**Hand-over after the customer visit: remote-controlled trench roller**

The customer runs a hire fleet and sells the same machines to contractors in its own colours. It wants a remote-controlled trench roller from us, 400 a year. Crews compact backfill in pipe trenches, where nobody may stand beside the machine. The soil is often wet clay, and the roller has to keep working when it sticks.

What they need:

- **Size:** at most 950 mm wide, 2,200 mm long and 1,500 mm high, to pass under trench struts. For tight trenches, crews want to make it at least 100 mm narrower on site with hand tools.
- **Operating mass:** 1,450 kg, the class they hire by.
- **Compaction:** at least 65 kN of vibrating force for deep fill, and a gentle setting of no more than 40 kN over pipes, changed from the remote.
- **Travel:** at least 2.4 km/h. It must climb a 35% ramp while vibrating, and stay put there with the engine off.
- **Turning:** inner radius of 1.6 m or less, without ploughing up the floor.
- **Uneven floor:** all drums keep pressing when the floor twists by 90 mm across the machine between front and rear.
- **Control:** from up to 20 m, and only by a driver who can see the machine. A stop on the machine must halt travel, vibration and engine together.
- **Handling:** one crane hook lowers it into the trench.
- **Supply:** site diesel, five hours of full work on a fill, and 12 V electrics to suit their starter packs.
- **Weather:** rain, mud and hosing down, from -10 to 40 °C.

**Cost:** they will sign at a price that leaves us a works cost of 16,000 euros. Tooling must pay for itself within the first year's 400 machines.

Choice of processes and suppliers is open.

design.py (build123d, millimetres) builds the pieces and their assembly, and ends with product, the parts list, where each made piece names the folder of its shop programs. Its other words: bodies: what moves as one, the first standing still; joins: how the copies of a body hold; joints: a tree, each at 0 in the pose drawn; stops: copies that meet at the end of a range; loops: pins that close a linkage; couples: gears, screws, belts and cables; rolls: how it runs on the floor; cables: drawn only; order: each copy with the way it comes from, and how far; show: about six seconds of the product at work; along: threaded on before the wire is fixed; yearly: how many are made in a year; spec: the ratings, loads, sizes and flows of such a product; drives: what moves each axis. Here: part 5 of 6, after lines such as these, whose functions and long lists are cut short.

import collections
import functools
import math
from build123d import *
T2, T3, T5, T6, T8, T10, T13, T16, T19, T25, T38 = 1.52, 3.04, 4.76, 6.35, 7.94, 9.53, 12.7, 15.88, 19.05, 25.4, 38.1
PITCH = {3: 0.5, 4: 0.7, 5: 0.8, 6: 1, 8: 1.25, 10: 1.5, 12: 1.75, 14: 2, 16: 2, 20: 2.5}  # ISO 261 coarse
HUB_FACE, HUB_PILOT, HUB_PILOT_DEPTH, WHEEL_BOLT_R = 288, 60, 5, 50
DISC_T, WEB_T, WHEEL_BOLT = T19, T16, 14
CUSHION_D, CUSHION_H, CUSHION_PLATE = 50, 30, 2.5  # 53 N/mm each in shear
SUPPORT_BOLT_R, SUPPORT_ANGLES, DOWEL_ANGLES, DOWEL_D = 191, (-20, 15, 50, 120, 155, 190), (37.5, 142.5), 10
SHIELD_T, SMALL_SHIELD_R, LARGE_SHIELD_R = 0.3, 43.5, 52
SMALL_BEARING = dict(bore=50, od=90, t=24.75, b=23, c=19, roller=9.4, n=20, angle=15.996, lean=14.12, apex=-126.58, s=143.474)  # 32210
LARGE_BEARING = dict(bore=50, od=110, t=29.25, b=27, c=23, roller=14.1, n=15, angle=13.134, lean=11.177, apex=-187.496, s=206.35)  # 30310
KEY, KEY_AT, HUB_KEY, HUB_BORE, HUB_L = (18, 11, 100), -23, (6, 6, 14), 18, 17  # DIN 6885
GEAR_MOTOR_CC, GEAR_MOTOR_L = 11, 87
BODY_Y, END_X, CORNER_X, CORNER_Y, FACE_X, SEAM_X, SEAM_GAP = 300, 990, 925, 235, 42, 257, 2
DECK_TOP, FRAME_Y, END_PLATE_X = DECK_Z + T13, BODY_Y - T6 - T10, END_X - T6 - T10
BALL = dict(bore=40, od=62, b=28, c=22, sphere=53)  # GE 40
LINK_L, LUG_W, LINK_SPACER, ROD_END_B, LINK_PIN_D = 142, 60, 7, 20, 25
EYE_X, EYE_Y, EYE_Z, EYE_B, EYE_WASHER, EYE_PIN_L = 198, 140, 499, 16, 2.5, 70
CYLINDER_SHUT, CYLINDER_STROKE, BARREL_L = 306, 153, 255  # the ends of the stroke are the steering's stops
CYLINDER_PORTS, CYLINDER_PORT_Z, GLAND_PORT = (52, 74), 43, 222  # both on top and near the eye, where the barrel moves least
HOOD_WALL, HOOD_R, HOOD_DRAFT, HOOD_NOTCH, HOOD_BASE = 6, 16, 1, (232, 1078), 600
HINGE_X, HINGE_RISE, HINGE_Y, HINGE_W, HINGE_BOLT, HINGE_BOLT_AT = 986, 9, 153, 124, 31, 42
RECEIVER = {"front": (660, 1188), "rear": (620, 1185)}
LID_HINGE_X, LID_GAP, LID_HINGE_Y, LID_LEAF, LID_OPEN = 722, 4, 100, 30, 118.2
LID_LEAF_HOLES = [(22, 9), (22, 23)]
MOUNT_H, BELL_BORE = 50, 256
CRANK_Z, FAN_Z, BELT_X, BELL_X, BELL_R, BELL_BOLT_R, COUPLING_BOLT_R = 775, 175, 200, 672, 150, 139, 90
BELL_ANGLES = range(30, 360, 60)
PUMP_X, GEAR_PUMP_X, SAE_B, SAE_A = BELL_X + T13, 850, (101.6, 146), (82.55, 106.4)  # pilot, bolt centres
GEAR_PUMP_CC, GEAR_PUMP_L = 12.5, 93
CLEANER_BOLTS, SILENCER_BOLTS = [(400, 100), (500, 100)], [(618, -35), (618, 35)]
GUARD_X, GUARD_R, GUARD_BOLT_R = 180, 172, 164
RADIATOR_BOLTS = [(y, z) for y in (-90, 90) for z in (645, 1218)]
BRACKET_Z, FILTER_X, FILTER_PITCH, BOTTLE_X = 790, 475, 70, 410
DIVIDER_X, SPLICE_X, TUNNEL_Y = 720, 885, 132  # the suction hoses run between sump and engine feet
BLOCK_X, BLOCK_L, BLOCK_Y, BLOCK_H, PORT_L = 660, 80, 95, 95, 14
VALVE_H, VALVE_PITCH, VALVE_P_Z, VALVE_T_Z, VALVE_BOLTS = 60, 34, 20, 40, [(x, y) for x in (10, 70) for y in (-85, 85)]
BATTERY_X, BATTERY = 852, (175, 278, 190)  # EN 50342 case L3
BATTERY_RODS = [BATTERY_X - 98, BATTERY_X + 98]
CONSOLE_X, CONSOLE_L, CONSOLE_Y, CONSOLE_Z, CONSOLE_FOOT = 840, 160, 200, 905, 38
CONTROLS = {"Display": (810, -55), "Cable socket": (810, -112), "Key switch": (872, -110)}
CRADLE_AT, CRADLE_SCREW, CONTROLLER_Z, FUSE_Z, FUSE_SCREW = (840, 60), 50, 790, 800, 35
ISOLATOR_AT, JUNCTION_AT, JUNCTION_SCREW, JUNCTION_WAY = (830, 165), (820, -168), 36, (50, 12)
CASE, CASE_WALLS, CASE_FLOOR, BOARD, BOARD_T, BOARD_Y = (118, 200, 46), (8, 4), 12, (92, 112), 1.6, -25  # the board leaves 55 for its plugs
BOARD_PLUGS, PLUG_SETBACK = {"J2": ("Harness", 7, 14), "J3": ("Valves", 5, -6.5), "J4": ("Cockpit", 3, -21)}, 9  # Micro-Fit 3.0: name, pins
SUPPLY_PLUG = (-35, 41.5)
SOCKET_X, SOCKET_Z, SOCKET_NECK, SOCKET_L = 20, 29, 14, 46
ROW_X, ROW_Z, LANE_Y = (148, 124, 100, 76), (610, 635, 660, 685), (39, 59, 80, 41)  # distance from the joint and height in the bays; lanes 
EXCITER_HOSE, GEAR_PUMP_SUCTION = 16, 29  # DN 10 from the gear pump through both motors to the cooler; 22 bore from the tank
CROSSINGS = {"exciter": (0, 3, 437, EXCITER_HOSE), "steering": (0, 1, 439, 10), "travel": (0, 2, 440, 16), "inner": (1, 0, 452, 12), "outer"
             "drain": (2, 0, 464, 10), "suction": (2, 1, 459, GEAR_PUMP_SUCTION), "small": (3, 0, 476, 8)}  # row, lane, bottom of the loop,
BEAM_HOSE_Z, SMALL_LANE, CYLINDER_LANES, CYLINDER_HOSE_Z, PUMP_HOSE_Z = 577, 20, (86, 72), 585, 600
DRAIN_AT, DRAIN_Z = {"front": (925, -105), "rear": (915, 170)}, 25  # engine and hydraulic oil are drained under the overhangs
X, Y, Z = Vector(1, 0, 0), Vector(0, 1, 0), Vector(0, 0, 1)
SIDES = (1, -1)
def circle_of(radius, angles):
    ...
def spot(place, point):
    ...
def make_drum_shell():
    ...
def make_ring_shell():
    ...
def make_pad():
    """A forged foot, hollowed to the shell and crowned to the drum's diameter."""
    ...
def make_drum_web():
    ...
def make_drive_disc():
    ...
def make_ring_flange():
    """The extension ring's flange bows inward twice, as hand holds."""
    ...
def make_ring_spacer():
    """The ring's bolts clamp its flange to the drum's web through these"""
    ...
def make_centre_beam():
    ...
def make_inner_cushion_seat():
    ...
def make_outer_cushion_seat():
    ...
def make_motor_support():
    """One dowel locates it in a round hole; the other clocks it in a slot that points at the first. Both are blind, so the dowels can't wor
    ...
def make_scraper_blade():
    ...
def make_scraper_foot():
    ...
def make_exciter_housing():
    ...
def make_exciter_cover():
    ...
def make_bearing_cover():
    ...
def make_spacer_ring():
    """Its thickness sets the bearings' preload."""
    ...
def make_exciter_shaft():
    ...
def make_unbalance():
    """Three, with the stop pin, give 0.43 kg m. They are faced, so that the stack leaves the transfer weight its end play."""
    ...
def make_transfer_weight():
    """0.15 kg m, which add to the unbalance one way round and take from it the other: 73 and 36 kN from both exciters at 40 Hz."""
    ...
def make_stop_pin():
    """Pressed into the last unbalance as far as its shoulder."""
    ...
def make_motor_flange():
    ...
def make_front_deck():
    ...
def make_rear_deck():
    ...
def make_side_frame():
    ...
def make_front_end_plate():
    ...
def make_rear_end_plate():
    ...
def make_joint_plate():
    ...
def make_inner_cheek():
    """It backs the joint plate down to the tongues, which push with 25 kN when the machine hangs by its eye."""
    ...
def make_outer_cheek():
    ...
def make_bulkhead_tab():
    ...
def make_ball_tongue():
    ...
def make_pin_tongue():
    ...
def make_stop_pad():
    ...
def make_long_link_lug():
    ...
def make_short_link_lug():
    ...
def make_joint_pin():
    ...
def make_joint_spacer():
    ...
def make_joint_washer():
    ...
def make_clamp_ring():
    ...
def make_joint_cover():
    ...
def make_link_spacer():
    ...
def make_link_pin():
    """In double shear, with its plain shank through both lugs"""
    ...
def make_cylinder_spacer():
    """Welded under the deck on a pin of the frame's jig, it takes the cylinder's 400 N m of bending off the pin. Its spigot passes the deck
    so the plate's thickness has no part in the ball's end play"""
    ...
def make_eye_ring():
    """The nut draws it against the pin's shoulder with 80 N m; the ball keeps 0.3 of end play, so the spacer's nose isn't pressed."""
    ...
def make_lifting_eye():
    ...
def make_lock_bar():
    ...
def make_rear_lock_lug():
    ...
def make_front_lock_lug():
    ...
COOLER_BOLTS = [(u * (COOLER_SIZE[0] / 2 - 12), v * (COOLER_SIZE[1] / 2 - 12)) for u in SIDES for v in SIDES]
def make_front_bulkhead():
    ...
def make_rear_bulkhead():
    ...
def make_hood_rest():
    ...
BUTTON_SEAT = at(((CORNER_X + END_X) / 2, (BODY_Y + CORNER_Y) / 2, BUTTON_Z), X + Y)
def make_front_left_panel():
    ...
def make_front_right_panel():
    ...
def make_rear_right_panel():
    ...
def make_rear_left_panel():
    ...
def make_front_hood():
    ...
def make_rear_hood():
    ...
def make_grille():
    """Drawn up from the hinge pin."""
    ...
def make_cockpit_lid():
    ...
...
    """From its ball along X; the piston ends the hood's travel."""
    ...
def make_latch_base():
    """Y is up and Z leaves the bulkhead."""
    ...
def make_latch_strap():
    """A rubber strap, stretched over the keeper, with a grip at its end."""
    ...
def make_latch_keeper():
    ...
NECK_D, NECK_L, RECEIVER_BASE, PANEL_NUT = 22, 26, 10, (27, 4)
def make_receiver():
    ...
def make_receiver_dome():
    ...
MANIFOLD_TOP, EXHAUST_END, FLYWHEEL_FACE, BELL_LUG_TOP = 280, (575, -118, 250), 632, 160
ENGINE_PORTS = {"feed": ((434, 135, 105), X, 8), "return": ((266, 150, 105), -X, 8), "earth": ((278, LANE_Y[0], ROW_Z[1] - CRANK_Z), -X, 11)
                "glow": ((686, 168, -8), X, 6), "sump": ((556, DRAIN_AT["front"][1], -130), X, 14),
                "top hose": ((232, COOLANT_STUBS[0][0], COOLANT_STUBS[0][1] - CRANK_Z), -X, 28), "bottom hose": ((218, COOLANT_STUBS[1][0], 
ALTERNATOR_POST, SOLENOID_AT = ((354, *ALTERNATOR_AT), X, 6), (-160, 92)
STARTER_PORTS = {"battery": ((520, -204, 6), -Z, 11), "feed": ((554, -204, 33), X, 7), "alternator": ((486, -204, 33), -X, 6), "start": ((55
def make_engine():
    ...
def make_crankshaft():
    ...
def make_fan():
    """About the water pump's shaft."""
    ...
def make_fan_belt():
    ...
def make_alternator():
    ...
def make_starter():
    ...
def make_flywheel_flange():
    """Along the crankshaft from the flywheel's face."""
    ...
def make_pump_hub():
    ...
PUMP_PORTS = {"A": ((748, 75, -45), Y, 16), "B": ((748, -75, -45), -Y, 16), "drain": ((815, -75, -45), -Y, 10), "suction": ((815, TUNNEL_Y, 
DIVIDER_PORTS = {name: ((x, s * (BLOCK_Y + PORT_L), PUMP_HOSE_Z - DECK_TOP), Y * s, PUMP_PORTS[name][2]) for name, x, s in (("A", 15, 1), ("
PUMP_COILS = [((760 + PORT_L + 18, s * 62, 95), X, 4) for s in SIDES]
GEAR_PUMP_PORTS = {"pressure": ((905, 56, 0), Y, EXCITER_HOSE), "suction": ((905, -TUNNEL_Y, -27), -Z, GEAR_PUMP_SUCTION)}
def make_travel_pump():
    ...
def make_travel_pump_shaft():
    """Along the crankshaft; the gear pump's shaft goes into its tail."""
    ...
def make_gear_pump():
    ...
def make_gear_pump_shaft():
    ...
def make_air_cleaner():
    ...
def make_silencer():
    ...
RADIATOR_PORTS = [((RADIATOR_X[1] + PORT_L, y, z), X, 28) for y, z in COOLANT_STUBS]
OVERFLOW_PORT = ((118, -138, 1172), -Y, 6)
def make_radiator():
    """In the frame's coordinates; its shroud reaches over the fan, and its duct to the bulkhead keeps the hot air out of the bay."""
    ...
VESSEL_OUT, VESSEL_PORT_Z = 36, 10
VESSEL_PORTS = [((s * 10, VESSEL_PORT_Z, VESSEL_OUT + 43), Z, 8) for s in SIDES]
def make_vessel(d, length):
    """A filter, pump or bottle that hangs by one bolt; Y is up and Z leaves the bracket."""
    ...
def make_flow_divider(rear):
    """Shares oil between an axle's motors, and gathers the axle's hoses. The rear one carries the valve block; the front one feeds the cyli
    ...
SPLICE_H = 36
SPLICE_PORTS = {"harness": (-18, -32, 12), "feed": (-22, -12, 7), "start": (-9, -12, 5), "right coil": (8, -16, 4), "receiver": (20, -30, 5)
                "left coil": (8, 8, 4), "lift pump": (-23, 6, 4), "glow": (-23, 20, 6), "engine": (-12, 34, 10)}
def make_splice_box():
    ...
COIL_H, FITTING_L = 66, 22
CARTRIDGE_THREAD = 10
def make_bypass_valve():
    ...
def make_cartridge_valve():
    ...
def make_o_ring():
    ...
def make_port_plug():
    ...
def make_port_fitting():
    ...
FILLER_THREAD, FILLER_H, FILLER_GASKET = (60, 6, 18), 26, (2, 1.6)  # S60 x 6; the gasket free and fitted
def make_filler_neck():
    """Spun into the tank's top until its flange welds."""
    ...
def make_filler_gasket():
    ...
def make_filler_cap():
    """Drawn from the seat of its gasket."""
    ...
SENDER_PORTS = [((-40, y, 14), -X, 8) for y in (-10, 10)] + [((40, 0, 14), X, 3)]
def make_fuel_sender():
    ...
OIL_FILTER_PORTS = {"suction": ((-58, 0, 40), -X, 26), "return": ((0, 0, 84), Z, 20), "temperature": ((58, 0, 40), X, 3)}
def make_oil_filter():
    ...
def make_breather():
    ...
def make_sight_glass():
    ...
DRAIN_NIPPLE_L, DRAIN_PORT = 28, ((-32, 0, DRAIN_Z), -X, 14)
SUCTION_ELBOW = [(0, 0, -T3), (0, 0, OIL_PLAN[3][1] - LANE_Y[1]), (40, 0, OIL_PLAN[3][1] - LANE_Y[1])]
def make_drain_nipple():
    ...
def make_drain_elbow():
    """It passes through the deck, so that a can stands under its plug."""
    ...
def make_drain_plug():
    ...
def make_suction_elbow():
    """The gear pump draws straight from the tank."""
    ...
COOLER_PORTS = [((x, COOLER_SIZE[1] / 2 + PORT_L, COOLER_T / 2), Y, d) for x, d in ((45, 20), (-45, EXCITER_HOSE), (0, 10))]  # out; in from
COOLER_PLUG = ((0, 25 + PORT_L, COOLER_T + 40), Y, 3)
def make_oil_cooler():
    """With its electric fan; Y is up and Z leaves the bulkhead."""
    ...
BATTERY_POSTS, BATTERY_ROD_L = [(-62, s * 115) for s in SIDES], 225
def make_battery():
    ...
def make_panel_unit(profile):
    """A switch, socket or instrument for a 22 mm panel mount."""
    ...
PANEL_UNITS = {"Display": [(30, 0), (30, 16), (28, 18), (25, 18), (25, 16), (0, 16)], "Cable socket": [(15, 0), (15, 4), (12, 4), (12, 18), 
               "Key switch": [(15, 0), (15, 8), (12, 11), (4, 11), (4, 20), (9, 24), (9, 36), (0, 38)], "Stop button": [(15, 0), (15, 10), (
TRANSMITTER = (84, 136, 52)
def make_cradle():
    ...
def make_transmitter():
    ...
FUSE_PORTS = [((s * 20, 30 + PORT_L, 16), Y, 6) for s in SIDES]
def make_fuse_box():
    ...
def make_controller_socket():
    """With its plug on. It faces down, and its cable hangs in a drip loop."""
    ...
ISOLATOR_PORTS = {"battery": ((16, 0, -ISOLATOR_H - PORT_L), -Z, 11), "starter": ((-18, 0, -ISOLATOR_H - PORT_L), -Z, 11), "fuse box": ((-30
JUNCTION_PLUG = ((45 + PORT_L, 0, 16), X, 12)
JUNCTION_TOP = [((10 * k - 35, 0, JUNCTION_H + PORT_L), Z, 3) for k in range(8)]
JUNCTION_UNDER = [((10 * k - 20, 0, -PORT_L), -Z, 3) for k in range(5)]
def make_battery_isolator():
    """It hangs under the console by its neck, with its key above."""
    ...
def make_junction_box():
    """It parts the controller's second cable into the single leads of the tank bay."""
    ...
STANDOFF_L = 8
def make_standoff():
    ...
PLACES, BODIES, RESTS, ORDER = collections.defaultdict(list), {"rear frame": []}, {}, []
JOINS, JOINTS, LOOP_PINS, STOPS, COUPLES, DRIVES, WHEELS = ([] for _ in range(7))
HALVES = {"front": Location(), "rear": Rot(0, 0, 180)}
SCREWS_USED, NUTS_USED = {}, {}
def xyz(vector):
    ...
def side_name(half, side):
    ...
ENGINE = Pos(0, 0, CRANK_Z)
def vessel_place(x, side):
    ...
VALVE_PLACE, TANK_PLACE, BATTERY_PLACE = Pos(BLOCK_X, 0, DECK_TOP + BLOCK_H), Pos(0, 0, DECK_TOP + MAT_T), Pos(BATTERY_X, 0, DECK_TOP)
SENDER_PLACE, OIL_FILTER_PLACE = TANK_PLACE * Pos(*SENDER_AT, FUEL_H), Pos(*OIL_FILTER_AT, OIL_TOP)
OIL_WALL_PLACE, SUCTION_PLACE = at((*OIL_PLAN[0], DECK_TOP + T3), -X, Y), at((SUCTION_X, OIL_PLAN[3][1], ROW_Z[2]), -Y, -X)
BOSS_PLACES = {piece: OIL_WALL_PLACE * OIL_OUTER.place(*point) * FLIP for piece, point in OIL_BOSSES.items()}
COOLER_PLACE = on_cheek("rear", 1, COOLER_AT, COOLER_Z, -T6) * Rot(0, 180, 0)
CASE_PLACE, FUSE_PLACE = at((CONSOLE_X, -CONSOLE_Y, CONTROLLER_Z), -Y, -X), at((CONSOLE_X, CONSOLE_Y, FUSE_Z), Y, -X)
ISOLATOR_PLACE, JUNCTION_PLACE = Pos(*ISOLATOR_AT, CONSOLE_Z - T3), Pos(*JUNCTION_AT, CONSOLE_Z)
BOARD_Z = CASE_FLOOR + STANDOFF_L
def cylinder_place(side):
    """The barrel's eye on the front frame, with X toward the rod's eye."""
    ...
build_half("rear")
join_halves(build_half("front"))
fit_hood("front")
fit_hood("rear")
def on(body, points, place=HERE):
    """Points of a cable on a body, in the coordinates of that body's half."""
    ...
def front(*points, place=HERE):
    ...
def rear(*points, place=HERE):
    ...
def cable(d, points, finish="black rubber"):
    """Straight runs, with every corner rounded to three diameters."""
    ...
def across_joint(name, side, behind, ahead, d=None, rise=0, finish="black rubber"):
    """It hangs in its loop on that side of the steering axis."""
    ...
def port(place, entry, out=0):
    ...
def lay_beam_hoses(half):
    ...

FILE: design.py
def lay_hoses():
    low, middle, high, top = ROW_Z
    back, fore = BLOCK_X - PORT_L, DIVIDER_X - PORT_L
    for half in HALVES:
        lay_beam_hoses(half)
    for name in ("exciter", "steering", "travel"):  # from manifold to manifold; the two exciters lie in series
        y = LANE_Y[CROSSINGS[name][1]]
        for s in SIDES:
            across_joint(name, s, rear((back, -s * y, low)), front((fore, s * y, low)))
    for (name, entry), reach in zip(DIVIDER_PORTS.items(), (130, 130, 110)):  # in loops, as the pump rides on the engine's mounts
        pump, divider = port(ENGINE, PUMP_PORTS[name]), port(Pos(DIVIDER_X, 0, DECK_TOP), entry)
        bow = pump + entry[1] * reach
        cable(entry[2], front(pump, bow, (divider.X, bow.Y, divider.Z), divider))
    for name, y, z in (("drain", -SMALL_LANE, high), ("small", SMALL_LANE, top)):  # case drains, brakes
        across_joint(name, -1, rear((back, -y, low), (275, -y, low), (190, -y, z)), front((190, y, z), (275, y, low), (fore, y, low)))
    for s in SIDES:  # the barrels swing on the front frame, and their hoses stay on it
        for x, y, z in zip(CYLINDER_PORTS, CYLINDER_LANES, (600, 616)):
            start = spot(cylinder_place(s), (x, 0, CYLINDER_PORT_Z))
            cable(10, [(f"{side_name('front', s)} cylinder", start)] + front((start.X, start.Y, z), (225, s * (y + 50), z), (y + 230, s * (y + 18), CYLINDER_HOSE_Z), (400, s * y, CYLINDER_HOSE_Z), (fore, s * y, CYLINDER_HOSE_Z)))
    feed, tank = (spot(VALVE_PLACE, (-FITTING_L, y, z)) for y, z in VALVE_PORTS)
    pump = port(ENGINE, GEAR_PUMP_PORTS["pressure"])
    across_joint("outer", 1, rear(feed, (560, feed.Y, feed.Z), (440, -77, middle)), front((200, LANE_Y[2], middle), (270, 106, middle), (pump.X, 106, middle), (pump.X, 106, pump.Z), pump))
    # The valves' return and all case drains pass cooler and filter, 40 L/min; the filter feeds the charge pump, which takes 10 of them
    cool, warm, leak = (port(COOLER_PLACE, entry) for entry in COOLER_PORTS)
    inlet, outlet = (port(OIL_FILTER_PLACE, OIL_FILTER_PORTS[name]) for name in ("return", "suction"))
    cable(EXCITER_HOSE, rear(tank, (588, tank.Y, tank.Z), (588, tank.Y, 1045), (warm.X, warm.Y, 1045), warm))
    cable(10, rear((back, 0, middle), (610, 0, middle), (550, 20, middle), (550, 20, 1025), (leak.X, leak.Y, 1025), leak))
    cable(20, rear(cool, (cool.X, cool.Y, 1062), (inlet.X, inlet.Y, 1062), inlet))
    # Each pump has its own suction hose: 19 bore for the charge pump, 22 for the gear pump
    for s, ports, behind in ((1, PUMP_PORTS, rear(outlet, (280, outlet.Y, outlet.Z), (280, -LANE_Y[1], high))), (-1, GEAR_PUMP_PORTS, rear(SUCTION_ELBOW[-1], place=SUCTION_PLACE))):
        pump = port(ENGINE, ports["suction"])
        across_joint("suction", s, behind, front((228, s * LANE_Y[1], high), (293, pump.Y, high), (pump.X, pump.Y, high), pump), ports["suction"][2])
    sump, nipple = port(ENGINE, ENGINE_PORTS["sump"]), spot(BOSS_PLACES["Drain nipple"], (0, 0, T13 + DRAIN_NIPPLE_L))
    fore_drain, back_drain = (port(Pos(*DRAIN_AT[half], DECK_TOP), DRAIN_PORT) for half in HALVES)
    cable(14, front(sump, (785, sump.Y, sump.Z), fore_drain - X * 35, fore_drain))
    cable(14, rear(nipple, nipple + X * 20, back_drain - X * 20, back_drain))
    vessels = [[port(vessel_place(FILTER_X + k * FILTER_PITCH, 1), entry) for entry in reversed(VESSEL_PORTS)] for k in (-1, 0, 1)]
    first, last, injection, spill = vessels[0][0], vessels[2][1], port(ENGINE, ENGINE_PORTS["feed"]), port(ENGINE, ENGINE_PORTS["return"])
    draw, back_in = (port(SENDER_PLACE, entry) for entry in SENDER_PORTS[1::-1])
    across_joint("small", 1, rear(draw, (212, draw.Y, draw.Z), (212, -95, 800), (110, -85, 740)), front((120, 100, top + 5), (270, 128, top + 5), (first.X, 128, top + 5), (first.X, 128, first.Z), first), rise=5)
    for (_, a), (b, _) in zip(vessels, vessels[1:]):
        cable(8, front(a, a - Y * 26, b - Y * 26, b))
    cable(8, front(last, (last.X, injection.Y, last.Z), (last.X, injection.Y, injection.Z), injection))
    across_joint("drain", 1, rear(back_in, (190, back_in.Y, back_in.Z), (190, -90, 712)), front((226, spill.Y, 712), (226, spill.Y, spill.Z), spill), 8, 52)
    for entry, name in zip(RADIATOR_PORTS, ("top hose", "bottom hose")):
        cable(28, front(entry[0], port(ENGINE, ENGINE_PORTS[name])))
    cap, bottle = Vector(OVERFLOW_PORT[0]), port(vessel_place(BOTTLE_X, -1), VESSEL_PORTS[0])
    cable(6, front(cap, (cap.X, -185, cap.Z), (bottle.X, -240, 1000), (bottle.X, -240, 850), (bottle.X, -168, 850), (bottle.X, -168, bottle.Z), bottle))  # well off the exhaust manifold


BATTERY_TERMINALS = [spot(BATTERY_PLACE, (x, y, BATTERY[2])) for x, y in sorted(BATTERY_POSTS)]  # minus, plus


def under_console(name, strand=0):
    """Up into the neck of a unit on the console."""
    x, y = CONTROLS[name]
    return [(x + 5 * strand, y, 850 - 8 * abs(strand)), (x + 5 * strand, y, CONSOLE_Z - NECK_L)]

def lay_power():
    middle = ROW_Z[1]
    minus, plus = BATTERY_TERMINALS
    live, switched, tap = (port(ISOLATOR_PLACE, entry) for entry in ISOLATOR_PORTS.values())
    stud, _, charge, _ = (port(ENGINE, entry) for entry in STARTER_PORTS.values())
    cable(11, rear(plus, plus + Z * 22, live - Z * 22, live), "red plastic")
    across_joint("outer", -1, rear(switched, switched - Z * 38, (700, 110, 814), (520, LANE_Y[2], 814), (520, LANE_Y[2], middle)),
                 front((180, -LANE_Y[2], middle), (250, -124, middle), (380, -124, middle), (stud.X, stud.Y, middle), stud), 11, finish="red plastic")
    across_joint("inner", 1, rear(minus, (minus.X, minus.Y, 815), (640, -105, 815), (385, -LANE_Y[0], 815), (385, -LANE_Y[0], middle)), front(port(ENGINE, ENGINE_PORTS["earth"])), 11)
    alternator = port(ENGINE, ALTERNATOR_POST)
    cable(6, front(alternator, alternator + X * 24, charge - X * 30, charge), "red plastic")
    feed, fused = (port(FUSE_PLACE, entry) for entry in FUSE_PORTS)
    cable(5, rear(tap, (753, tap.Y, tap.Z), (753, feed.Y, tap.Z), (feed.X, feed.Y, tap.Z), feed), "red plastic")
    lower, upper = (spot(BUTTON_SEAT, (0, 0, -NECK_L)) + Z * rise for rise in (-5, 5))  # the stop button's two leads
    inner, outer = (spot(BUTTON_SEAT, (0, 0, -NECK_L - reach)) for reach in (30, 18))
    cable(3, rear(fused, (fused.X, fused.Y, 865), (inner.X, inner.Y, 865), (inner.X, inner.Y, lower.Z), lower), "red plastic")
    cable(3, rear(upper, (outer.X, outer.Y, upper.Z), (outer.X, outer.Y, 842), (935, 100, 842), *under_console("Key switch", 1)), "red plastic")


def lay_front_wires():
    splice = {name: Vector(SPLICE_X + x, y, DECK_TOP + SPLICE_H + PORT_L) for name, (x, y, _) in SPLICE_PORTS.items()}

    def out_of(name, z):
        return front(splice[name], (splice[name].X, splice[name].Y, z))

    socket, middle = spot(CASE_PLACE, (SOCKET_X, CASE[1] / 2 + SOCKET_L, SOCKET_Z)), ROW_Z[1]
    across_joint("inner", -1, rear(socket, (socket.X, socket.Y, 600), (750, -256, 600), (750, -256, 945), (750, -92, 945), (430, LANE_Y[0], 945), (430, LANE_Y[0], middle)),
                 front((175, -LANE_Y[0], middle), (275, -104, middle), (440, -104, middle), (510, -122, 625), (790, -122, 625), (splice["harness"].X, -116, 650)) + out_of("harness", 650)[::-1])
    _, feed, _, start = (port(ENGINE, entry) for entry in STARTER_PORTS.values())
    cable(7, out_of("feed", 700) + front((835, -226, 700), (600, -228, 790), feed + X * 16, feed), "red plastic")
    cable(5, out_of("start", 712) + front((845, -238, 712), (640, -238, 800), start - Y * 30, start))
    for name, z, d in (("engine", 700, 10), ("glow", 686, 6)):
        end = port(ENGINE, ENGINE_PORTS["plug" if name == "engine" else name])
        cable(d, out_of(name, z) + front((splice[name].X - 8, end.Y, z), (765, end.Y, end.Z), end))
    for s, name, entry in zip(SIDES, ("left coil", "right coil"), PUMP_COILS):
        coil = port(ENGINE, entry)
        cable(4, out_of(name, 722) + front((884, s * 70, 722), (850, s * 82, coil.Z), coil + X * 20, coil))
    lift = spot(vessel_place(FILTER_X, 1), (0, 26, VESSEL_OUT))
    cable(4, out_of("lift pump", 692) + front((838, 100, 692), (838, 230, 692), (660, 225, 850), (lift.X, lift.Y, 850), lift))
    neck = Vector(RECEIVER["front"][0], 0, RECEIVER["front"][1] - NECK_L)
    cable(5, out_of("receiver", 640) + front((955, -22, 640)) + on("front hood", [(967, 0, 700), (928, 0, 1030), (800, 0, 1105), neck - Z * 40, neck]))


def lay_rear_wires():
    neck_end, edge = CASE[1] / 2 - SOCKET_NECK, BOARD_Y + BOARD[1] / 2
    for (_, pins, x), start, d in zip(BOARD_PLUGS.values(), (SOCKET_X, 7 - SOCKET_X, -SOCKET_X), (9, 6, 4)):  # inside the case, from the sockets to the board
        cable(d, rear((start, neck_end, SOCKET_Z), (x + 1.5 * (pins - 1), edge + 1, BOARD_Z + 6.5), place=CASE_PLACE))
    cable(5, rear((-7 - SOCKET_X, neck_end, SOCKET_Z), (SUPPLY_PLUG[0] + 2.5, BOARD_Y + SUPPLY_PLUG[1] + 6, BOARD_Z + 6.5), place=CASE_PLACE), "red plastic")
    socket, plug = spot(CASE_PLACE, (-SOCKET_X, CASE[1] / 2 + SOCKET_L, SOCKET_Z)), port(JUNCTION_PLACE, JUNCTION_PLUG)
    cable(12, rear(socket, (socket.X, socket.Y, 600), (934, socket.Y + 4, 600), (934, socket.Y + 4, plug.Z), plug + X * 24, plug))
    gauge, *coils, fan, probe = ([port(JUNCTION_PLACE, entry), port(JUNCTION_PLACE, entry, rise)] for entry, rise in zip(JUNCTION_TOP, (14, 14, 14, 14, 14, 14, 22, 27)))
    for lead, y in zip(coils, COIL_YS):
        coil = spot(VALVE_PLACE, (BLOCK_L / 2, y, VALVE_H + COIL_H))
        cable(3, rear(*lead, (coil.X, coil.Y, lead[1].Z), coil))
    motor, sensor, level = port(COOLER_PLACE, COOLER_PLUG), port(OIL_FILTER_PLACE, OIL_FILTER_PORTS["temperature"]), port(SENDER_PLACE, SENDER_PORTS[2])
    cable(3, rear(*fan, (740, -110, 985), (250, 60, 1000), (motor.X, motor.Y, 1000), motor))
    cable(3, rear(*probe, (540, 150, sensor.Z + 30), sensor + X * 20, sensor))
    cable(3, rear(*gauge, (750, -150, 990), (700, -130, 1010), (440, -115, 1015), level + X * 25, level))
    earth, display, charger, supply, eye = (port(JUNCTION_PLACE, entry) for entry in JUNCTION_UNDER)
    for start, name, z in ((display, "Display", 836), (charger, "Cable socket", 850), (supply, "Key switch", 850)):
        x, y = CONTROLS[name]
        cable(3, rear(start, (start.X, start.Y, z), (x, y, z), (x, y, CONSOLE_Z - NECK_L)))
    minus = BATTERY_TERMINALS[0]
    cable(3, rear(earth, (earth.X, earth.Y, 790), (minus.X + 9, minus.Y, 775), minus + X * 9))
    neck = Vector(RECEIVER["rear"][0], 0, RECEIVER["rear"][1] - NECK_L)
    cable(3, rear(eye, (eye.X, eye.Y, 815), (945, -60, 800), (945, 50, 762)) + on("rear hood", [(968, 70, 770), (938, 150, 945), (690, 160, 1020), (650, 0, 1090), neck - Z * 30, neck]))
    x, y = CONTROLS["Cable socket"]
    lead = Vector(x, CRADLE_AT[1] - TRANSMITTER[1] / 2, CONSOLE_Z + 39)
    cable(5, rear(lead, lead - Y * 25, (x, y + 42, CONSOLE_Z + 60), (x, y, CONSOLE_Z + 60), (x, y, CONSOLE_Z + 10)))  # charges the transmitter


lay_hoses()
lay_power()
lay_front_wires()
lay_rear_wires()


def placed(piece, part):
    return [place * part for place in PLACES[piece]]


if __name__ == "__main__":
    assembly = Compound(children=[
        *placed("Rear deck", make_rear_deck()),  # Rear deck
        *placed("Joint plate", make_joint_plate()),  # Joint plate
        *placed("Rear end plate", make_rear_end_plate()),  # Rear end plate
        *placed("Inner cheek", make_inner_cheek()),  # Inner cheek
        *placed("Outer cheek", make_outer_cheek()),  # Outer cheek
        *placed("Cylinder spacer", make_cylinder_spacer()),  # Cylinder spacer
        *placed("Side frame", make_side_frame()),  # Side frame
        *placed("Bulkhead tab", make_bulkhead_tab()),  # Bulkhead tab
        *placed("Long link lug", make_long_link_lug()),  # Long link lug
        *placed("Ball tongue", make_ball_tongue()),  # Ball tongue
        *placed("Stop pad", make_stop_pad()),  # Stop pad
        *placed("Hose guide", make_hose_guide()),  # Hose guide
        *placed("Beam grommet", make_beam_grommet()),  # Beam grommet
        *placed("Rear flow divider", make_flow_divider(True)),  # Rear flow divider
        *placed("Valve block", make_valve_block()),  # Valve block
        *placed("Port plug", make_port_plug()),  # Port plug
        *placed("Port fitting", make_port_fitting()),  # Port fitting
        *placed("Cartridge valve", make_cartridge_valve()),  # Cartridge valve
        *placed("Bypass valve", make_bypass_valve()),  # Bypass valve
        *placed("O-ring", make_o_ring()),  # O-ring
        *placed("Tank mat", make_tank_mat()),  # Tank mat
        *placed("Fuel tank", make_fuel_tank()),  # Fuel tank
        *placed("Fuel sender", make_fuel_sender()),  # Fuel sender
        *placed("Filler cap", make_filler_cap()),  # Filler cap
        *placed("Filler neck", make_filler_neck()),  # Filler neck
        *placed("Filler gasket", make_filler_gasket()),  # Filler gasket
        *placed("Tank strap", make_tank_strap()),  # Tank strap
        *placed("Oil tank floor", make_oil_tank_floor()),  # Oil tank floor
        *placed("Oil tank outer wall", make_oil_tank_outer_wall()),  # Oil tank outer wall
        *placed("Oil tank inner wall", make_oil_tank_inner_wall()),  # Oil tank inner wall
        *placed("Oil tank top", make_oil_tank_top()),  # Oil tank top
        *placed("Oil tank flange", make_oil_tank_flange()),  # Oil tank flange
        *placed("Tank boss", make_tank_boss()),  # Tank boss
        *placed("Sight glass", make_sight_glass()),  # Sight glass
        *placed("Suction elbow", make_suction_elbow()),  # Suction elbow
        *placed("Drain nipple", make_drain_nipple()),  # Drain nipple
        *placed("Drain elbow", make_drain_elbow()),  # Drain elbow
        *placed("Drain plug", make_drain_plug()),  # Drain plug
        *placed("Oil filter", make_oil_filter()),  # Oil filter
        *placed("Breather", make_breather()),  # Breather
        *placed("Battery", make_battery()),  # Battery
        *placed("Battery clamp", make_battery_clamp()),  # Battery clamp
        *placed("Controller case", make_controller_case()),  # Controller case
        *placed("Standoff", make_standoff()),  # Standoff
        *placed("Controller board", make_controller_board()),  # Controller board
        *placed("Controller socket", make_controller_socket()),  # Controller socket
        *placed("Lid gasket", make_lid_gasket()),  # Lid gasket
        *placed("Controller lid", make_controller_lid()),  # Controller lid
        *placed("Console", make_console()),  # Console
        *placed("Fuse box", make_fuse_box()),  # Fuse box
        *placed("Junction box", make_junction_box()),  # Junction box
        *placed("Battery isolator", make_battery_isolator()),  # Battery isolator
        *placed("Display", make_panel_unit(PANEL_UNITS["Display"])),  # Display
        *placed("Cable socket", make_panel_unit(PANEL_UNITS["Cable socket"])),  # Cable socket
        *placed("Key switch", make_panel_unit(PANEL_UNITS["Key switch"])),  # Key switch
        *placed("Stop button", make_panel_unit(PANEL_UNITS["Stop button"])),  # Stop button
        *placed("Panel nut", make_thin_nut(NECK_D, *PANEL_NUT)),  # Panel nut
        *placed("Cradle", make_cradle()),  # Cradle
        *placed("Transmitter", make_transmitter()),  # Transmitter
        *placed("Centre beam", make_centre_beam()),  # Centre beam
        *placed("Inner cushion seat", make_inner_cushion_seat()),  # Inner cushion seat
        *placed("Outer cushion seat", make_outer_cushion_seat()),  # Outer cushion seat
        *placed("Dowel", make_dowel()),  # Dowel
        *placed("Exciter shaft", make_exciter_shaft()),  # Exciter shaft
        *placed("Weight key", make_key(KEY)),  # Weight key
        *placed("Unbalance", make_unbalance()),  # Unbalance
        *placed("Stop pin", make_stop_pin()),  # Stop pin
        *placed("Transfer weight", make_transfer_weight()),  # Transfer weight
        *placed("Plain bush", make_plain_bush()),  # Plain bush
        *placed("Circlip", make_circlip()),  # Circlip
        *placed("Large grease shield", make_grease_shield(LARGE_BEARING, LARGE_SHIELD_R)),  # Large grease shield
        *placed("Small grease shield", make_grease_shield(SMALL_BEARING, SMALL_SHIELD_R)),  # Small grease shield
        *placed("Large bearing cone", make_taper_cone(LARGE_BEARING)),  # Large bearing cone
        *placed("Large bearing cup", make_taper_cup(LARGE_BEARING)),  # Large bearing cup
        *placed("Small bearing cone", make_taper_cone(SMALL_BEARING)),  # Small bearing cone
        *placed("Small bearing cup", make_taper_cup(SMALL_BEARING)),  # Small bearing cup
        *placed("Tab washer", make_tab_washer()),  # Tab washer
        *placed("Shaft nut", make_shaft_nut()),  # Shaft nut
        *placed("Exciter cover", make_exciter_cover()),  # Exciter cover
        *placed("Shaft seal", make_shaft_seal()),  # Shaft seal
        *placed("Hub key", make_key(HUB_KEY)),  # Hub key
        *placed("Coupling hub", make_coupling_hub()),  # Coupling hub
        *placed("Coupling sleeve", make_coupling_sleeve()),  # Coupling sleeve
        *placed("Motor flange", make_motor_flange()),  # Motor flange
        *placed("Vibration motor", make_vibration_motor()),  # Vibration motor
        *placed("Vibration motor shaft", make_vibration_motor_shaft()),  # Vibration motor shaft
        *placed("Exciter housing", make_exciter_housing()),  # Exciter housing
        *placed("Spacer ring", make_spacer_ring()),  # Spacer ring
        *placed("Bearing cover", make_bearing_cover()),  # Bearing cover
        *placed("Grease nipple", make_grease_nipple()),  # Grease nipple
        *placed("Relief vent", make_relief_vent()),  # Relief vent
        *placed("Motor support", make_motor_support()),  # Motor support
        *placed("Travel motor", make_travel_motor()),  # Travel motor
        *placed("Travel motor hub", make_travel_motor_hub()),  # Travel motor hub
        *placed("Cushion plate", make_cushion_plate()),  # Cushion plate
        *placed("Cushion rubber", make_cushion_rubber(CUSHION_H)),  # Cushion rubber
        *placed("Engine mount plate", make_cushion_plate()),  # Engine mount plate
        *placed("Engine mount rubber", make_cushion_rubber(MOUNT_H)),  # Engine mount rubber
        *placed("Rear bulkhead", make_rear_bulkhead()),  # Rear bulkhead
        *placed("Rear lock lug", make_rear_lock_lug()),  # Rear lock lug
        *placed("Lock bar", make_lock_bar()),  # Lock bar
        *placed("Clevis pin", make_clevis_pin()),  # Clevis pin
        *placed("Spring clip", make_spring_clip()),  # Spring clip
        *placed("Hood rest", make_hood_rest()),  # Hood rest
        *placed("Lifting eye", make_lifting_eye()),  # Lifting eye
        *placed("Oil cooler", make_oil_cooler()),  # Oil cooler
        *placed("Drum shell", make_drum_shell()),  # Drum shell
        *placed("Drum web", make_drum_web()),  # Drum web
        *placed("Pad", make_pad()),  # Pad
        *placed("Drive disc", make_drive_disc()),  # Drive disc
        *placed("Ring shell", make_ring_shell()),  # Ring shell
        *placed("Ring flange", make_ring_flange()),  # Ring flange
        *placed("Ring spacer", make_ring_spacer()),  # Ring spacer
        *placed("Scraper foot", make_scraper_foot()),  # Scraper foot
        *placed("Scraper blade", make_scraper_blade()),  # Scraper blade
        *placed("Rear right panel", make_rear_right_panel()),  # Rear right panel
        *placed("Rear left panel", make_rear_left_panel()),  # Rear left panel
        *placed("Front deck", make_front_deck()),  # Front deck
        *placed("Front end plate", make_front_end_plate()),  # Front end plate
        *placed("Short link lug", make_short_link_lug()),  # Short link lug
        *placed("Pin tongue", make_pin_tongue()),  # Pin tongue
        *placed("Front flow divider", make_flow_divider(False)),  # Front flow divider
        *placed("Splice box", make_splice_box()),  # Splice box
        *placed("Engine", make_engine()),  # Engine
        *placed("Crankshaft", make_crankshaft()),  # Crankshaft
        *placed("Fan", make_fan()),  # Fan
        *placed("Fan belt", make_fan_belt()),  # Fan belt
        *placed("Alternator", make_alternator()),  # Alternator
        *placed("Starter", make_starter()),  # Starter
        *placed("Flywheel flange", make_flywheel_flange()),  # Flywheel flange
        *placed("Pump plate", make_pump_plate()),  # Pump plate
        *placed("Travel pump", make_travel_pump()),  # Travel pump
        *placed("Travel pump shaft", make_travel_pump_shaft()),  # Travel pump shaft
        *placed("Pump hub", make_pump_hub()),  # Pump hub
        *placed("Gear pump", make_gear_pump()),  # Gear pump
        *placed("Gear pump shaft", make_gear_pump_shaft()),  # Gear pump shaft
        *placed("Filter bracket", make_filter_bracket()),  # Filter bracket
        *placed("Water separator", make_vessel(62, 125)),  # Water separator
        *placed("Lift pump", make_vessel(44, 90)),  # Lift pump
        *placed("Fuel filter", make_vessel(62, 100)),  # Fuel filter
        *placed("Bottle bracket", make_bottle_bracket()),  # Bottle bracket
        *placed("Expansion bottle", make_vessel(62, 140)),  # Expansion bottle
        *placed("Air cleaner", make_air_cleaner()),  # Air cleaner
        *placed("Silencer", make_silencer()),  # Silencer
        *placed("Front bulkhead", make_front_bulkhead()),  # Front bulkhead
        *placed("Front lock lug", make_front_lock_lug()),  # Front lock lug
        *placed("Radiator", make_radiator()),  # Radiator
        *placed("Fan guard", make_fan_guard()),  # Fan guard
        *placed("Front left panel", make_front_left_panel()),  # Front left panel
        *placed("Front right panel", make_front_right_panel()),  # Front right panel
        *placed("Ball race", make_ball_race()),  # Ball race
        *placed("Ball liner", make_ball_liner()),  # Ball liner
        *placed("Joint ball", make_ball(BALL["bore"], BALL["sphere"], BALL["b"])),  # Joint ball
        *placed("Joint spacer", make_joint_spacer()),  # Joint spacer
        *placed("Joint pin", make_joint_pin()),  # Joint pin
        *placed("Joint washer", make_joint_washer()),  # Joint washer
        *placed("Clamp ring", make_clamp_ring()),  # Clamp ring
        *placed("Joint cover", make_joint_cover()),  # Joint cover
        *placed("Link rod", make_stud(16, LINK_ROD_L)),  # Link rod
        *placed("Jam nut", make_thin_nut(16, 24, 8)),  # Jam nut
        *placed("Rod end", make_rod_end()),  # Rod end
        *placed("Rod end ball", make_ball(LINK_PIN_D, ROD_END_BALL, ROD_END_B)),  # Rod end ball
        *placed("Link spacer", make_link_spacer()),  # Link spacer
        *placed("Link pin", make_link_pin()),  # Link pin
        *placed("Link circlip", make_link_circlip()),  # Link circlip
        *placed("Shoulder screw", make_shoulder_screw()),  # Shoulder screw
        *placed("Cylinder barrel", make_cylinder_barrel()),  # Cylinder barrel
        *placed("Cylinder rod", make_cylinder_rod()),  # Cylinder rod
        *placed("Cylinder ball", make_ball(20, EYE_BALL, EYE_B)),  # Cylinder ball
        *placed("Eye ring", make_eye_ring()),  # Eye ring
        *placed("Front hood", make_front_hood()),  # Front hood
        *placed("Grille", make_grille()),  # Grille
        *placed("Receiver", make_receiver()),  # Receiver
        *placed("Receiver dome", make_receiver_dome()),  # Receiver dome
        *placed("Hinge frame leaf", make_hinge_frame_leaf()),  # Hinge frame leaf
        *placed("Hinge hood leaf", make_hinge_hood_leaf()),  # Hinge hood leaf
        *placed("Latch keeper", make_latch_keeper()),  # Latch keeper
        *placed("Ball stud", make_ball_stud()),  # Ball stud
        *placed("Gas spring rod", make_gas_spring_rod()),  # Gas spring rod
        *placed("Gas spring tube", make_gas_spring_tube()),  # Gas spring tube
        *placed("Stud plate", make_stud_plate()),  # Stud plate
        *placed("Latch base", make_latch_base()),  # Latch base
        *placed("Latch strap", make_latch_strap()),  # Latch strap
        *placed("Rear hood", make_rear_hood()),  # Rear hood
        *placed("Lid hinge deck leaf", make_lid_hinge_deck_leaf()),  # Lid hinge deck leaf
        *placed("Lid hinge lid leaf", make_lid_hinge_lid_leaf()),  # Lid hinge lid leaf
        *placed("Cockpit lid", make_cockpit_lid()),  # Cockpit lid
        *placed("Lid magnet", make_lid_magnet()),  # Lid magnet
        *placed("Lid striker", make_lid_striker()),  # Lid striker
        *placed("Lid knob", make_lid_knob()),  # Lid knob
        *placed("Lid buffer", make_lid_buffer()),  # Lid buffer
        *placed("Hinge backing", make_hinge_backing()),  # Hinge backing
        *placed("Ridge strip", make_ridge_strip()),  # Ridge strip
        *placed("Button screw M4x10", make_button_screw(4, 10)),  # Button screw M4x10
        *placed("Button screw M4x16", make_button_screw(4, 16)),  # Button screw M4x16
        *placed("Button screw M6x12", make_button_screw(6, 12)),  # Button screw M6x12
        *placed("Button screw M6x16", make_button_screw(6, 16)),  # Button screw M6x16
        *placed("Button screw M6x20", make_button_screw(6, 20)),  # Button screw M6x20
        *placed("Button screw M8x16", make_button_screw(8, 16)),  # Button screw M8x16
        *placed("Button screw M8x20", make_button_screw(8, 20)),  # Button screw M8x20
        *placed("Button screw M8x25", make_button_screw(8, 25)),  # Button screw M8x25
        *placed("Button screw M10x16", make_button_screw(10, 16)),  # Button screw M10x16
        *placed("Flange bolt M12x60", make_flange_bolt(12, 60)),  # Flange bolt M12x60
        *placed("Flange bolt M14x35", make_flange_bolt(14, 35)),  # Flange bolt M14x35
        *placed("Hex bolt M6x12", make_hex_bolt(6, 12)),  # Hex bolt M6x12
        *placed("Hex bolt M8x14", make_hex_bolt(8, 14)),  # Hex bolt M8x14
        *placed("Hex bolt M8x16", make_hex_bolt(8, 16)),  # Hex bolt M8x16
        *placed("Hex bolt M8x20", make_hex_bolt(8, 20)),  # Hex bolt M8x20
        *placed("Hex bolt M10x20", make_hex_bolt(10, 20)),  # Hex bolt M10x20
        *placed("Hex bolt M10x22", make_hex_bolt(10, 22)),  # Hex bolt M10x22
        *placed("Hex bolt M12x30", make_hex_bolt(12, 30)),  # Hex bolt M12x30
        *placed("Hex bolt M12x35", make_hex_bolt(12, 35)),  # Hex bolt M12x35
        *placed("Hex bolt M12x40", make_hex_bolt(12, 40)),  # Hex bolt M12x40
        *placed("Hex bolt M12x120", make_hex_bolt(12, 120)),  # Hex bolt M12x120
        *placed("Hex bolt M16x35", make_hex_bolt(16, 35)),  # Hex bolt M16x35
        *placed("Lock nut M6", make_lock_nut(6)),  # Lock nut M6
        *placed("Lock nut M8", make_lock_nut(8)),  # Lock nut M8
        *placed("Lock nut M12", make_lock_nut(12)),  # Lock nut M12
        *placed("Lock nut M16", make_lock_nut(16)),  # Lock nut M16
        *placed("Socket screw M3x6", make_socket_screw(3, 6)),  # Socket screw M3x6
        *placed("Socket screw M4x10", make_socket_screw(4, 10)),  # Socket screw M4x10
        *placed("Socket screw M8x20", make_socket_screw(8, 20)),  # Socket screw M8x20
        *placed("Socket screw M8x25", make_socket_screw(8, 25)),  # Socket screw M8x25
        *placed("Socket screw M8x75", make_socket_screw(8, 75)),  # Socket screw M8x75
        *placed("Socket screw M10x30", make_socket_screw(10, 30)),  # Socket screw M10x30
        *placed("Socket screw M10x35", make_socket_screw(10, 35)),  # Socket screw M10x35
        *placed("Socket screw M16x45", make_socket_screw(16, 45)),  # Socket screw M16x45
        *placed("Stud M8x225", make_stud(8, 225)),  # Stud M8x225
        *placed("Stud M10x25", make_stud(10, 25)),  # Stud M10x25
    ])

# ---------------------------------------------------------------- the product

CHARCOAL, DRUM_PAINT, DISC_PAINT, WHITE = "#3b4047 paint", "#83786d paint", "#7b8083 paint", "#dfe2e4 plastic"
S355, S235 = "structural steel S355", "mild steel S235"
MADE = [
    (S355, DRUM_PAINT, ["Drum shell", "Ring shell", "Pad", "Drum web"]),
    (S355, DISC_PAINT, ["Drive disc", "Ring flange", "Ring spacer"]),
    (S355, CHARCOAL, ["Centre beam", "Scraper blade", "Scraper foot", "Front deck", "Rear deck", "Side frame", "Front end plate", "Rear end plate", "Joint plate", "Inner cheek", "Outer cheek", "Bulkhead tab",
                      "Ball tongue", "Pin tongue", "Stop pad", "Long link lug", "Short link lug", "Cylinder spacer", "Lifting eye", "Lock bar"]),
    (S355, "blackened steel", ["Unbalance", "Transfer weight", "Motor flange"]),
    (S235, CHARCOAL, ["Front bulkhead", "Rear bulkhead", "Rear lock lug", "Front lock lug", "Hood rest", "Front left panel", "Front right panel", "Rear left panel", "Rear right panel", "Grille", "Ridge strip",
                      "Oil tank floor", "Oil tank top", "Oil tank flange", "Tank boss", "Oil tank outer wall", "Oil tank inner wall", "Filter bracket", "Bottle bracket", "Console", "Pump plate"]),
    (S235, "zinc steel", ["Stud plate", "Tank strap", "Battery clamp", "Fan guard"]),
    (S235, "#dfe2e4 paint", ["Hinge backing"]),
    ("ductile iron", CHARCOAL, ["Motor support", "Exciter housing", "Exciter cover"]),
    ("alloy steel 42CrMo4", "ground steel", ["Exciter shaft", "Stop pin", "Joint pin", "Link pin"]),
    ("steel C45", "blackened steel", ["Bearing cover", "Spacer ring", "Joint spacer", "Joint washer", "Clamp ring", "Joint cover", "Link spacer", "Eye ring"]),
    ("ASA", WHITE, ["Front hood", "Rear hood", "Cockpit lid"]),
    ("HDPE", "#e9e6dc plastic", ["Fuel tank"]),
    ("rubber NBR", "black rubber", ["Tank mat", "Hose guide", "Beam grommet", "Lid gasket"]),
    ("aluminium 6061-T6", "aluminium", ["Valve block", "Controller case"]),
    ("aluminium 5052-H32", "aluminium", ["Controller lid"]),
    ("FR4", "green plastic", ["Controller board"]),
    (S355, CHARCOAL, ["Inner cushion seat", "Outer cushion seat"]),
]


def thread(d, start, way, length, male=False, pitch=None):
    return {"male": male, "d": d, "pitch": pitch or PITCH[d], "from": xyz(Vector(start)), "to": xyz(Vector(start) + way * length)}


def tapped(d, points, z, length, way=-Z):
    return [thread(d, (x, y, z), way, length) for x, y in points]


def unit(name, material, finish, grams, threads=()):
    return {"bought": name, "material": material, "finish": finish, "grams": grams, **({"threads": list(threads)} if threads else {})}

def bought_pieces():
    steel, iron, alloy, nylon, zinc, black, bright = "steel", "cast iron", "aluminium", "PA6-GF30", "zinc steel", "black plastic", "ground steel"
    large, small = "taper roller bearing 30310, 50 x 110 x 29.25", "taper roller bearing 32210, 50 x 90 x 24.75"
    travel, vibration = "hydraulic wheel motor 250 cc, 330 bar, with spring-applied brake and output bearings", f"hydraulic gear motor, group 2, {GEAR_MOTOR_CC} cc, reversible, with case drain and flush cover, 250 bar"
    coupling = "curved-tooth gear coupling, bore 18, two hubs and a nylon sleeve"
    buffer, mount = (f"rubber buffer mount {CUSHION_D} x {height} M10, {shore} Shore A, two tapped holes" for height, shore in ((CUSHION_H, 55), (MOUNT_H, 70)))
    ball, rod_end = "spherical plain bearing GE 40, maintenance-free", "heavy rod end with spherical plain bearing GE 25, bore 25, M16x1.5 female, 72 kN static"
    cylinder, spring = f"hydraulic cylinder 40/25 x {CYLINDER_STROKE}, spherical eyes for 20 mm pins, 180 bar", "gas spring 8/18, stroke 200, length 485, 80 N, ball sockets"
    hinge, lid_hinge, latch = "cranked steel hinge 124 wide, tapped M8", "steel torque hinge 60 wide, 1.2 N m, tapped M4", "rubber draw latch with base and keeper, 150 N"
    engine = "diesel engine, 3 cylinders, 1.27 L, 14.6 kW at 2400 rpm, water-cooled, with fan, 12 V starter and 40 A alternator"
    flywheel, pump, gear_pump = "flywheel flange coupling with clamping hub, SAE B spline", "variable axial piston pump 14 cc with charge pump and reliefs, SAE B, 12 V control, 330 bar", f"gear pump {GEAR_PUMP_CC} cc, SAE A, 250 bar"
    receiver, neck = "infrared receiver 12 V, all round, IP67", [thread(NECK_D, (0, 0, 0), -Z, NECK_L, True, 1.5)]
    vessel = [thread(8, (0, 0, 0), Z, 14)]
    cap, catch = "vented fuel cap S60x6 with NBR gasket and roll-over valve", "magnetic catch 40 N with striker and knob"
    nipple, stud = [thread(6, (0, 0, 0), -Z, NIPPLE_THREAD, True)], [thread(6, (0, 0, 0), -Z, STUD_L, True)]
    pieces = {name: {"bought": f"{dict(H='ISO4017', S='ISO4762', B='ISO7380')[kind[0]] if kind != 'Stud' else 'ROD'} M{d}x{length}"} for name, (kind, d, length) in SCREWS_USED.items() if kind != "Flange bolt"}
    pieces |= {name: unit(f"hex flange bolt M{d} x {length}, class {FLANGE_HEAD[d][3]}, zinc plated, DIN 6921", steel, zinc, round(FLANGE_HEAD[d][4] + FLANGE_HEAD[d][5] * length),
                          [thread(d, (0, 0, 0), -Z, length, True)]) for name, (kind, d, length) in SCREWS_USED.items() if kind == "Flange bolt"}
    pieces |= {name: {"bought": f"ISO7040 M{d}"} for name, d in NUTS_USED.items()}
    return pieces | {
        "Link rod": unit(f"stud M16x1.5 x {LINK_ROD_L}, class 10.9, DIN 976", "alloy steel", zinc, 104, [thread(16, (0, 0, 0), -Z, LINK_ROD_L, True, LINK_PITCH)]),
        "Jam nut": unit("thin hex nut M16x1.5, ISO 8675", steel, zinc, 20, [thread(16, (0, 0, 0), Z, 8, pitch=LINK_PITCH)]),
        "Link circlip": unit("shaft circlip DIN 471 25 x 1.2, groove 23.9 x 1.3", "spring steel", "blackened spring steel", 1.8) | {"flexible": True},
        "Shoulder screw": unit(f"shoulder screw 20 x {EYE_PIN_L}, M16, ISO 7379, 12.9", "alloy steel", "blackened steel", 275, [thread(16, (0, 0, -EYE_PIN_L), -Z, SHOULDER_THREAD, True)]),
        "Grease nipple": unit("grease nipple M6, DIN 71412 A, straight", steel, zinc, 3.1, nipple), "Relief vent": unit("relief vent M6, opens at 0.3 bar", steel, zinc, 4, nipple),
        "Large grease shield": unit("sealing ring for bearing 30310, outside sealing", steel, zinc, 20), "Small grease shield": unit("sealing ring for bearing 32210, outside sealing", steel, zinc, 13),
        "O-ring": {"bought": f"ORING {O_RING[0]}x{O_RING[1]}"},
        "Dowel": {"bought": f"ISO2338 {DOWEL_D}x{DOWEL_L}"},
        "Panel nut": unit("hex lock nut M22x1.5, 27 across flats", "brass", "nickel", 8, [thread(NECK_D, (0, 0, 0), Z, PANEL_NUT[1], pitch=1.5)]),
        "Standoff": unit("brass board pillar M3 x 8, male and female", "brass", "brass", 1.8, [thread(3, (0, 0, 0), -Z, 6, True), thread(3, (0, 0, STANDOFF_L), -Z, 6)]),
        "Weight key": unit("parallel key DIN6885 A 18 x 11 x 100, steel C45", "steel C45", "bright steel", 149), "Hub key": unit("parallel key DIN6885 A 6 x 6 x 14, steel C45", "steel C45", "bright steel", 3.6),
        "Clevis pin": unit("clevis pin ISO2341 B 12 x 30, 3.2 mm cross hole, zinc-plated", steel, zinc, 36),
        "Spring clip": unit("R-clip 2.5 mm, for 9 to 13 mm pin, DIN11024, zinc-plated", "spring steel", zinc, 4.1) | {"flexible": True},
        "Circlip": unit("shaft circlip DIN 471 60 x 2, groove 57 x 2.15", "spring steel", "blackened spring steel", 13.3) | {"flexible": True},
        "Large bearing cup": unit(large, "bearing steel 100Cr6", bright, 412), "Large bearing cone": unit(large, "bearing steel 100Cr6", bright, 838),
        "Small bearing cup": unit(small, "bearing steel 100Cr6", bright, 201), "Small bearing cone": unit(small, "bearing steel 100Cr6", bright, 409),
        "Plain bush": unit("wrapped composite bush 60 x 65 x 40", "mild steel strip with sintered bronze and PTFE lining", "tin-plated steel", 147),
        "Shaft seal": unit("rotary shaft seal 35 x 52 x 7, type A, nbr", "rubber NBR", "black rubber", 18),
        "Tab washer": unit("tab washer MB 9, DIN 5406", steel, "bright steel", 15), "Shaft nut": unit("slotted shaft nut KM 9, M45x1.5, DIN 981", steel, "bright steel", 120, [thread(45, (0, 0, 0), Z, SHAFT_NUT_L, pitch=1.5)]),
        "Coupling hub": unit(coupling, steel, "blackened steel", 70), "Coupling sleeve": unit(coupling, "PA6", "#e8dfb0 plastic", 25),
        "Vibration motor": unit(vibration, alloy, alloy, 2550), "Vibration motor shaft": unit(vibration, steel, bright, 290),
        "Travel motor": unit(travel, iron, "black paint", 11500), "Travel motor hub": unit(travel, steel, "black paint", 4500, tapped(WHEEL_BOLT, circle_of(WHEEL_BOLT_R, range(0, 360, 72)), HUB_FACE, HUB_T)),
        "Cushion plate": unit(buffer, steel, zinc, 43.3, [thread(10, (0, 0, 0), Z, CUSHION_THREAD)]), "Cushion rubber": unit(buffer, "rubber NR", "black rubber", 54),
        "Engine mount plate": unit(mount, steel, zinc, 43.3, [thread(10, (0, 0, 0), Z, CUSHION_THREAD)]), "Engine mount rubber": unit(mount, "rubber NR", "black rubber", 99),
        "Ball race": unit(ball, "bearing steel 100Cr6", bright, 150), "Ball liner": unit(ball, "PTFE", "black plastic", 4), "Joint ball": unit(ball, "bearing steel 100Cr6", "chrome", 160),
        "Rod end": unit(rod_end, steel, zinc, 360, [thread(16, (ROD_END_H, 0, 0), -X, ROD_END_THREAD, pitch=LINK_PITCH)]), "Rod end ball": unit(rod_end, "bearing steel 100Cr6", "chrome", 62),
        "Cylinder barrel": unit(cylinder, steel, "black paint", 2000), "Cylinder rod": unit(cylinder, steel, "chrome", 1330), "Cylinder ball": unit(cylinder, "bearing steel 100Cr6", "chrome", 35),
        "Hinge frame leaf": unit(hinge, steel, zinc, 430, [thread(8, (END_PLATE_X - HINGE_X, s * HINGE_BOLT, -HINGE_BOLT_AT), -X, LEAF_T) for s in SIDES]),
        "Hinge hood leaf": unit(hinge, steel, zinc, 340, [thread(8, (-HOOD_WALL / 2, s * HINGE_BOLT, HINGE_BOLT_AT), -X, LEAF_T) for s in SIDES]),
        "Lid hinge deck leaf": unit(lid_hinge, steel, "black paint", 38, tapped(4, [(u, -v) for u, v in LID_LEAF_HOLES], LID_GAP, LID_GAP)),
        "Lid hinge lid leaf": unit(lid_hinge, steel, "black paint", 32, tapped(4, LID_LEAF_HOLES, LID_GAP, LID_GAP)),
        "Lid magnet": unit(catch, steel, zinc, 50, [thread(NECK_D, (0, 0, 0), -Z, MAGNET_NECK, True, 1.5)]), "Lid striker": unit(catch, steel, zinc, 12, stud),
        "Lid knob": unit(catch, "zinc", "#8d8b86 paint", 25, [thread(6, (0, 0, 0), Z, 12)]), "Lid buffer": unit("rubber buffer 30 x 10 with M6 stud", "rubber NR", "black rubber", 16, stud),
        "Ball stud": unit(spring, steel, zinc, 12, [thread(8, (0, 0, 0), -Z, SPRING_THREAD, True)]), "Gas spring tube": unit(spring, steel, "black paint", 150), "Gas spring rod": unit(spring, steel, "chrome", 107),
        "Latch base": unit(latch, steel, "black paint", 100), "Latch strap": unit(latch, "rubber EPDM", "black rubber", 75),
        "Latch keeper": unit("latch keeper, M6 stud", steel, zinc, 36, [thread(6, (0, 0, 0), -Z, 16, True)]),
        "Receiver": unit(receiver, nylon, "#8d8b86 plastic", 120, neck), "Receiver dome": unit(receiver, "PC", "#bdb49c plastic", 12),
        "Engine": unit(engine, iron, "#4a4d52 paint", 93000, [*tapped(8, CLEANER_BOLTS, MANIFOLD_TOP, 16), *tapped(8, SILENCER_BOLTS, BELL_LUG_TOP, 16),
                                                              *[thread(10, (BELL_X, y, z), -X, 22) for y, z in circle_of(BELL_BOLT_R, BELL_ANGLES)]]),
        "Crankshaft": unit(engine, steel, "bright steel", 19000, [thread(8, (FLYWHEEL_FACE, y, z), -X, 18) for y, z in circle_of(COUPLING_BOLT_R, BELL_ANGLES)]),
        "Fan": unit(engine, nylon, "#e8e2c8 plastic", 1100), "Fan belt": unit(engine, "rubber CR", "black rubber", 80),
        "Alternator": unit(engine, alloy, alloy, 3000), "Starter": unit(engine, steel, "#9a9c9e paint", 3300),
        "Flywheel flange": unit(flywheel, nylon, black, 490), "Pump hub": unit(flywheel, steel, "blackened steel", 490),
        "Travel pump": unit(pump, iron, "black paint", 13000, [thread(10, (GEAR_PUMP_X, 0, s * SAE_A[1] / 2), -X, 20) for s in SIDES]), "Travel pump shaft": unit(pump, steel, bright, 2400),
        "Gear pump": unit(gear_pump, alloy, alloy, 2750), "Gear pump shaft": unit(gear_pump, steel, bright, 455),
        "Air cleaner": unit("dry air cleaner, 4 inch, with service indicator and elbow", "PP", black, 1300),
        "Silencer": unit("insulated exhaust silencer with lagged tail pipe, aluminised steel", steel, "#8c8f93 paint", 4200),
        "Radiator": unit("engine radiator 15 kW with shroud, duct and cap", alloy, "black paint", 5500,
                         [*(thread(8, (FACE_X + T6, y, z), X, 16) for y, z in RADIATOR_BOLTS), *(thread(6, (GUARD_X, y, CRANK_Z + FAN_Z + z), -X, 12) for y, z in GUARD_BOLTS)]),
        "Water separator": unit("diesel water separator", alloy, "#c9a56a plastic", 450, vessel), "Lift pump": unit("fuel lift pump 12 V 1.5 A", steel, zinc, 400, vessel),
        "Fuel filter": unit("spin-on fuel filter with head", steel, "white paint", 520, vessel), "Expansion bottle": unit("coolant expansion bottle 0.4 L", "PP", "#e9e6dc plastic", 140, vessel),
        "Front flow divider": unit("flow divider manifold, two motors, 330 bar", iron, zinc, 9500),
        "Rear flow divider": unit("flow divider and orifice manifold with shuttles, steering check valves, 67 bar relief and brake reducer, two motors, 330 bar", iron, zinc, 9500, tapped(8, VALVE_BOLTS, BLOCK_H, 16)),
        "Splice box": unit("sealed junction box with starter and glow relays, each behind a 50 A fuse, 12 V", nylon, black, 340),
        "Junction box": unit("sealed junction box, 19 ways, 12 V", nylon, black, 150, tapped(6, [(s * JUNCTION_SCREW, 0) for s in SIDES], 0, 12, Z)),
        "Battery isolator": unit("battery isolator 12 V with 250 A main fuse, 22 mm mount", nylon, "red plastic", 260, [thread(NECK_D, (0, 0, 0), Z, 14, True, 1.5)]),
        "Controller socket": unit("sealed panel socket and plug, 19 poles, IP67, 22 mm mount, with leads to Micro-Fit plugs", nylon, black, 90, [thread(NECK_D, (0, 0, 0), -Z, SOCKET_NECK, True, 1.5)]),
        "Cartridge valve": unit("3/2 solenoid cartridge valve with seals, M20x1.5, 40 L/min, 12 V 18 W", steel, "black paint", 310, [thread(20, (0, 0, 0), -Z, CARTRIDGE_THREAD, True, 1.5)]),
        "Bypass valve": unit("load-sensing bypass cartridge with relief, M20x1.5, 40 L/min, 21 bar stand-by, 220 bar, damped for a soft start of 0.5 s", steel, zinc, 170, [thread(20, (0, 0, 0), -Z, CARTRIDGE_THREAD, True, 1.5)]),
        "Port plug": unit("screw plug M12x1.5 with captive seal, hexagon socket 6", steel, zinc, 13, [thread(12, (0, 0, 0), -Z, 10, True, 1.5)]),
        "Port fitting": unit("straight stud fitting M12x1.5, 24 degree cone, with captive seal", steel, zinc, 30, [thread(12, (0, 0, 0), -Z, 10, True, 1.5)]),
        "Filler neck": unit("spin-weld filler neck S60x6", "HDPE", "#e9e6dc plastic", 40, [thread(FILLER_THREAD[0], (0, 0, FILLER_H), -Z, FILLER_THREAD[2], True, FILLER_THREAD[1])]),
        "Filler cap": unit(cap, "PA6", black, 70, [thread(FILLER_THREAD[0], (0, 0, 0), -Z, FILLER_THREAD[2], pitch=FILLER_THREAD[1])]), "Filler gasket": unit(cap, "rubber NBR", "black rubber", 4),
        "Fuel sender": unit("fuel level sender 12 V with pick-up, return and NBR grommet", "PA6", black, 300),
        "Oil filter": unit("tank-top return-suction filter with flange seal, filler cap and temperature sensor", alloy, "black paint", 1900),
        "Breather": unit("tank breather M20", nylon, black, 60, [thread(20, (0, 0, 0), -Z, 12, True)]),
        "Sight glass": unit("oil sight glass M20x1.5 with seal", "PA12", "clear", 9, [thread(BOSS_THREAD[0], (0, 0, 0), -Z, 10, True, BOSS_THREAD[1])]),
        "Drain nipple": unit("straight hose fitting M20x1.5 with captive seal", steel, zinc, 45, [thread(BOSS_THREAD[0], (0, 0, 0), -Z, 10, True, BOSS_THREAD[1])]),
        "Drain elbow": unit("bulkhead hose elbow M22x1.5, tapped M16x1.5", steel, zinc, 160, [*neck, thread(16, (0, 0, -NECK_L), Z, 14, pitch=1.5)]),
        "Drain plug": unit("screw plug M16x1.5 with captive seal, hexagon socket 8", steel, zinc, 28, [thread(16, (0, 0, 0), -Z, 12, True, 1.5)]),
        "Suction elbow": unit("hose elbow to weld, tube 24 x 2", S235, CHARCOAL, 75),
        "Oil cooler": unit("oil cooler with fan and relay 12 V 60 W", alloy, "black paint", 3200, tapped(8, COOLER_BOLTS, 0, 14, Z)),
        "Battery": unit("starter battery 12 V 74 Ah, case L3, with terminal clamps", "PP", "#55585c plastic", 17500),
        "Display": unit("hour meter and warning display 12 V, 22 mm mount", nylon, black, 80, neck), "Cable socket": unit("socket for the transmitter's cable, 22 mm mount, IP67", nylon, black, 30, neck),
        "Key switch": unit("key switch 12 V 30 A, 22 mm mount", "zinc", "chrome", 90, neck), "Stop button": unit("latching mushroom stop button 12 V 20 A, 22 mm mount, 1 NC, IP67", nylon, "red plastic", 60, neck),
        "Cradle": unit("cradle for the transmitter, with brass inserts", "TPU", black, 170, tapped(6, [(0, s * CRADLE_SCREW) for s in SIDES], 10, 10)),
        "Transmitter": unit("infrared transmitter with solar cells, 20 m", "ABS", "#e7b416 plastic", 520),
        "Fuse box": unit("blade fuse box 12 V, 15 ways", nylon, black, 190, tapped(6, [(s * FUSE_SCREW, 0) for s in SIDES], 0, 12, Z)),
    }


def made_pieces():
    pieces = {name: {"folder": name.lower().replace(" ", "_"), "material": material, "finish": finish} for material, finish, names in MADE for name in names}
    pieces["Rear deck"]["threads"] = tapped(8, [(x, 0) for x in BATTERY_RODS], T13, T13)
    return pieces


product = {
    "name": "Remote-controlled trench roller",
    "yearly": 400,
    "pieces": made_pieces() | bought_pieces(),
    "bodies": BODIES,
    # Every screw in a tapped hole takes threadlocker, and the exciter's flanges and covers a liquid gasket.
    "joins": JOINS,
    "joints": JOINTS,
    "loops": LOOP_PINS,
    "stops": STOPS,
    "couples": COUPLES,
    "drives": DRIVES,
    "rolls": {"along": [1, 0, 0], "wheels": WHEELS},
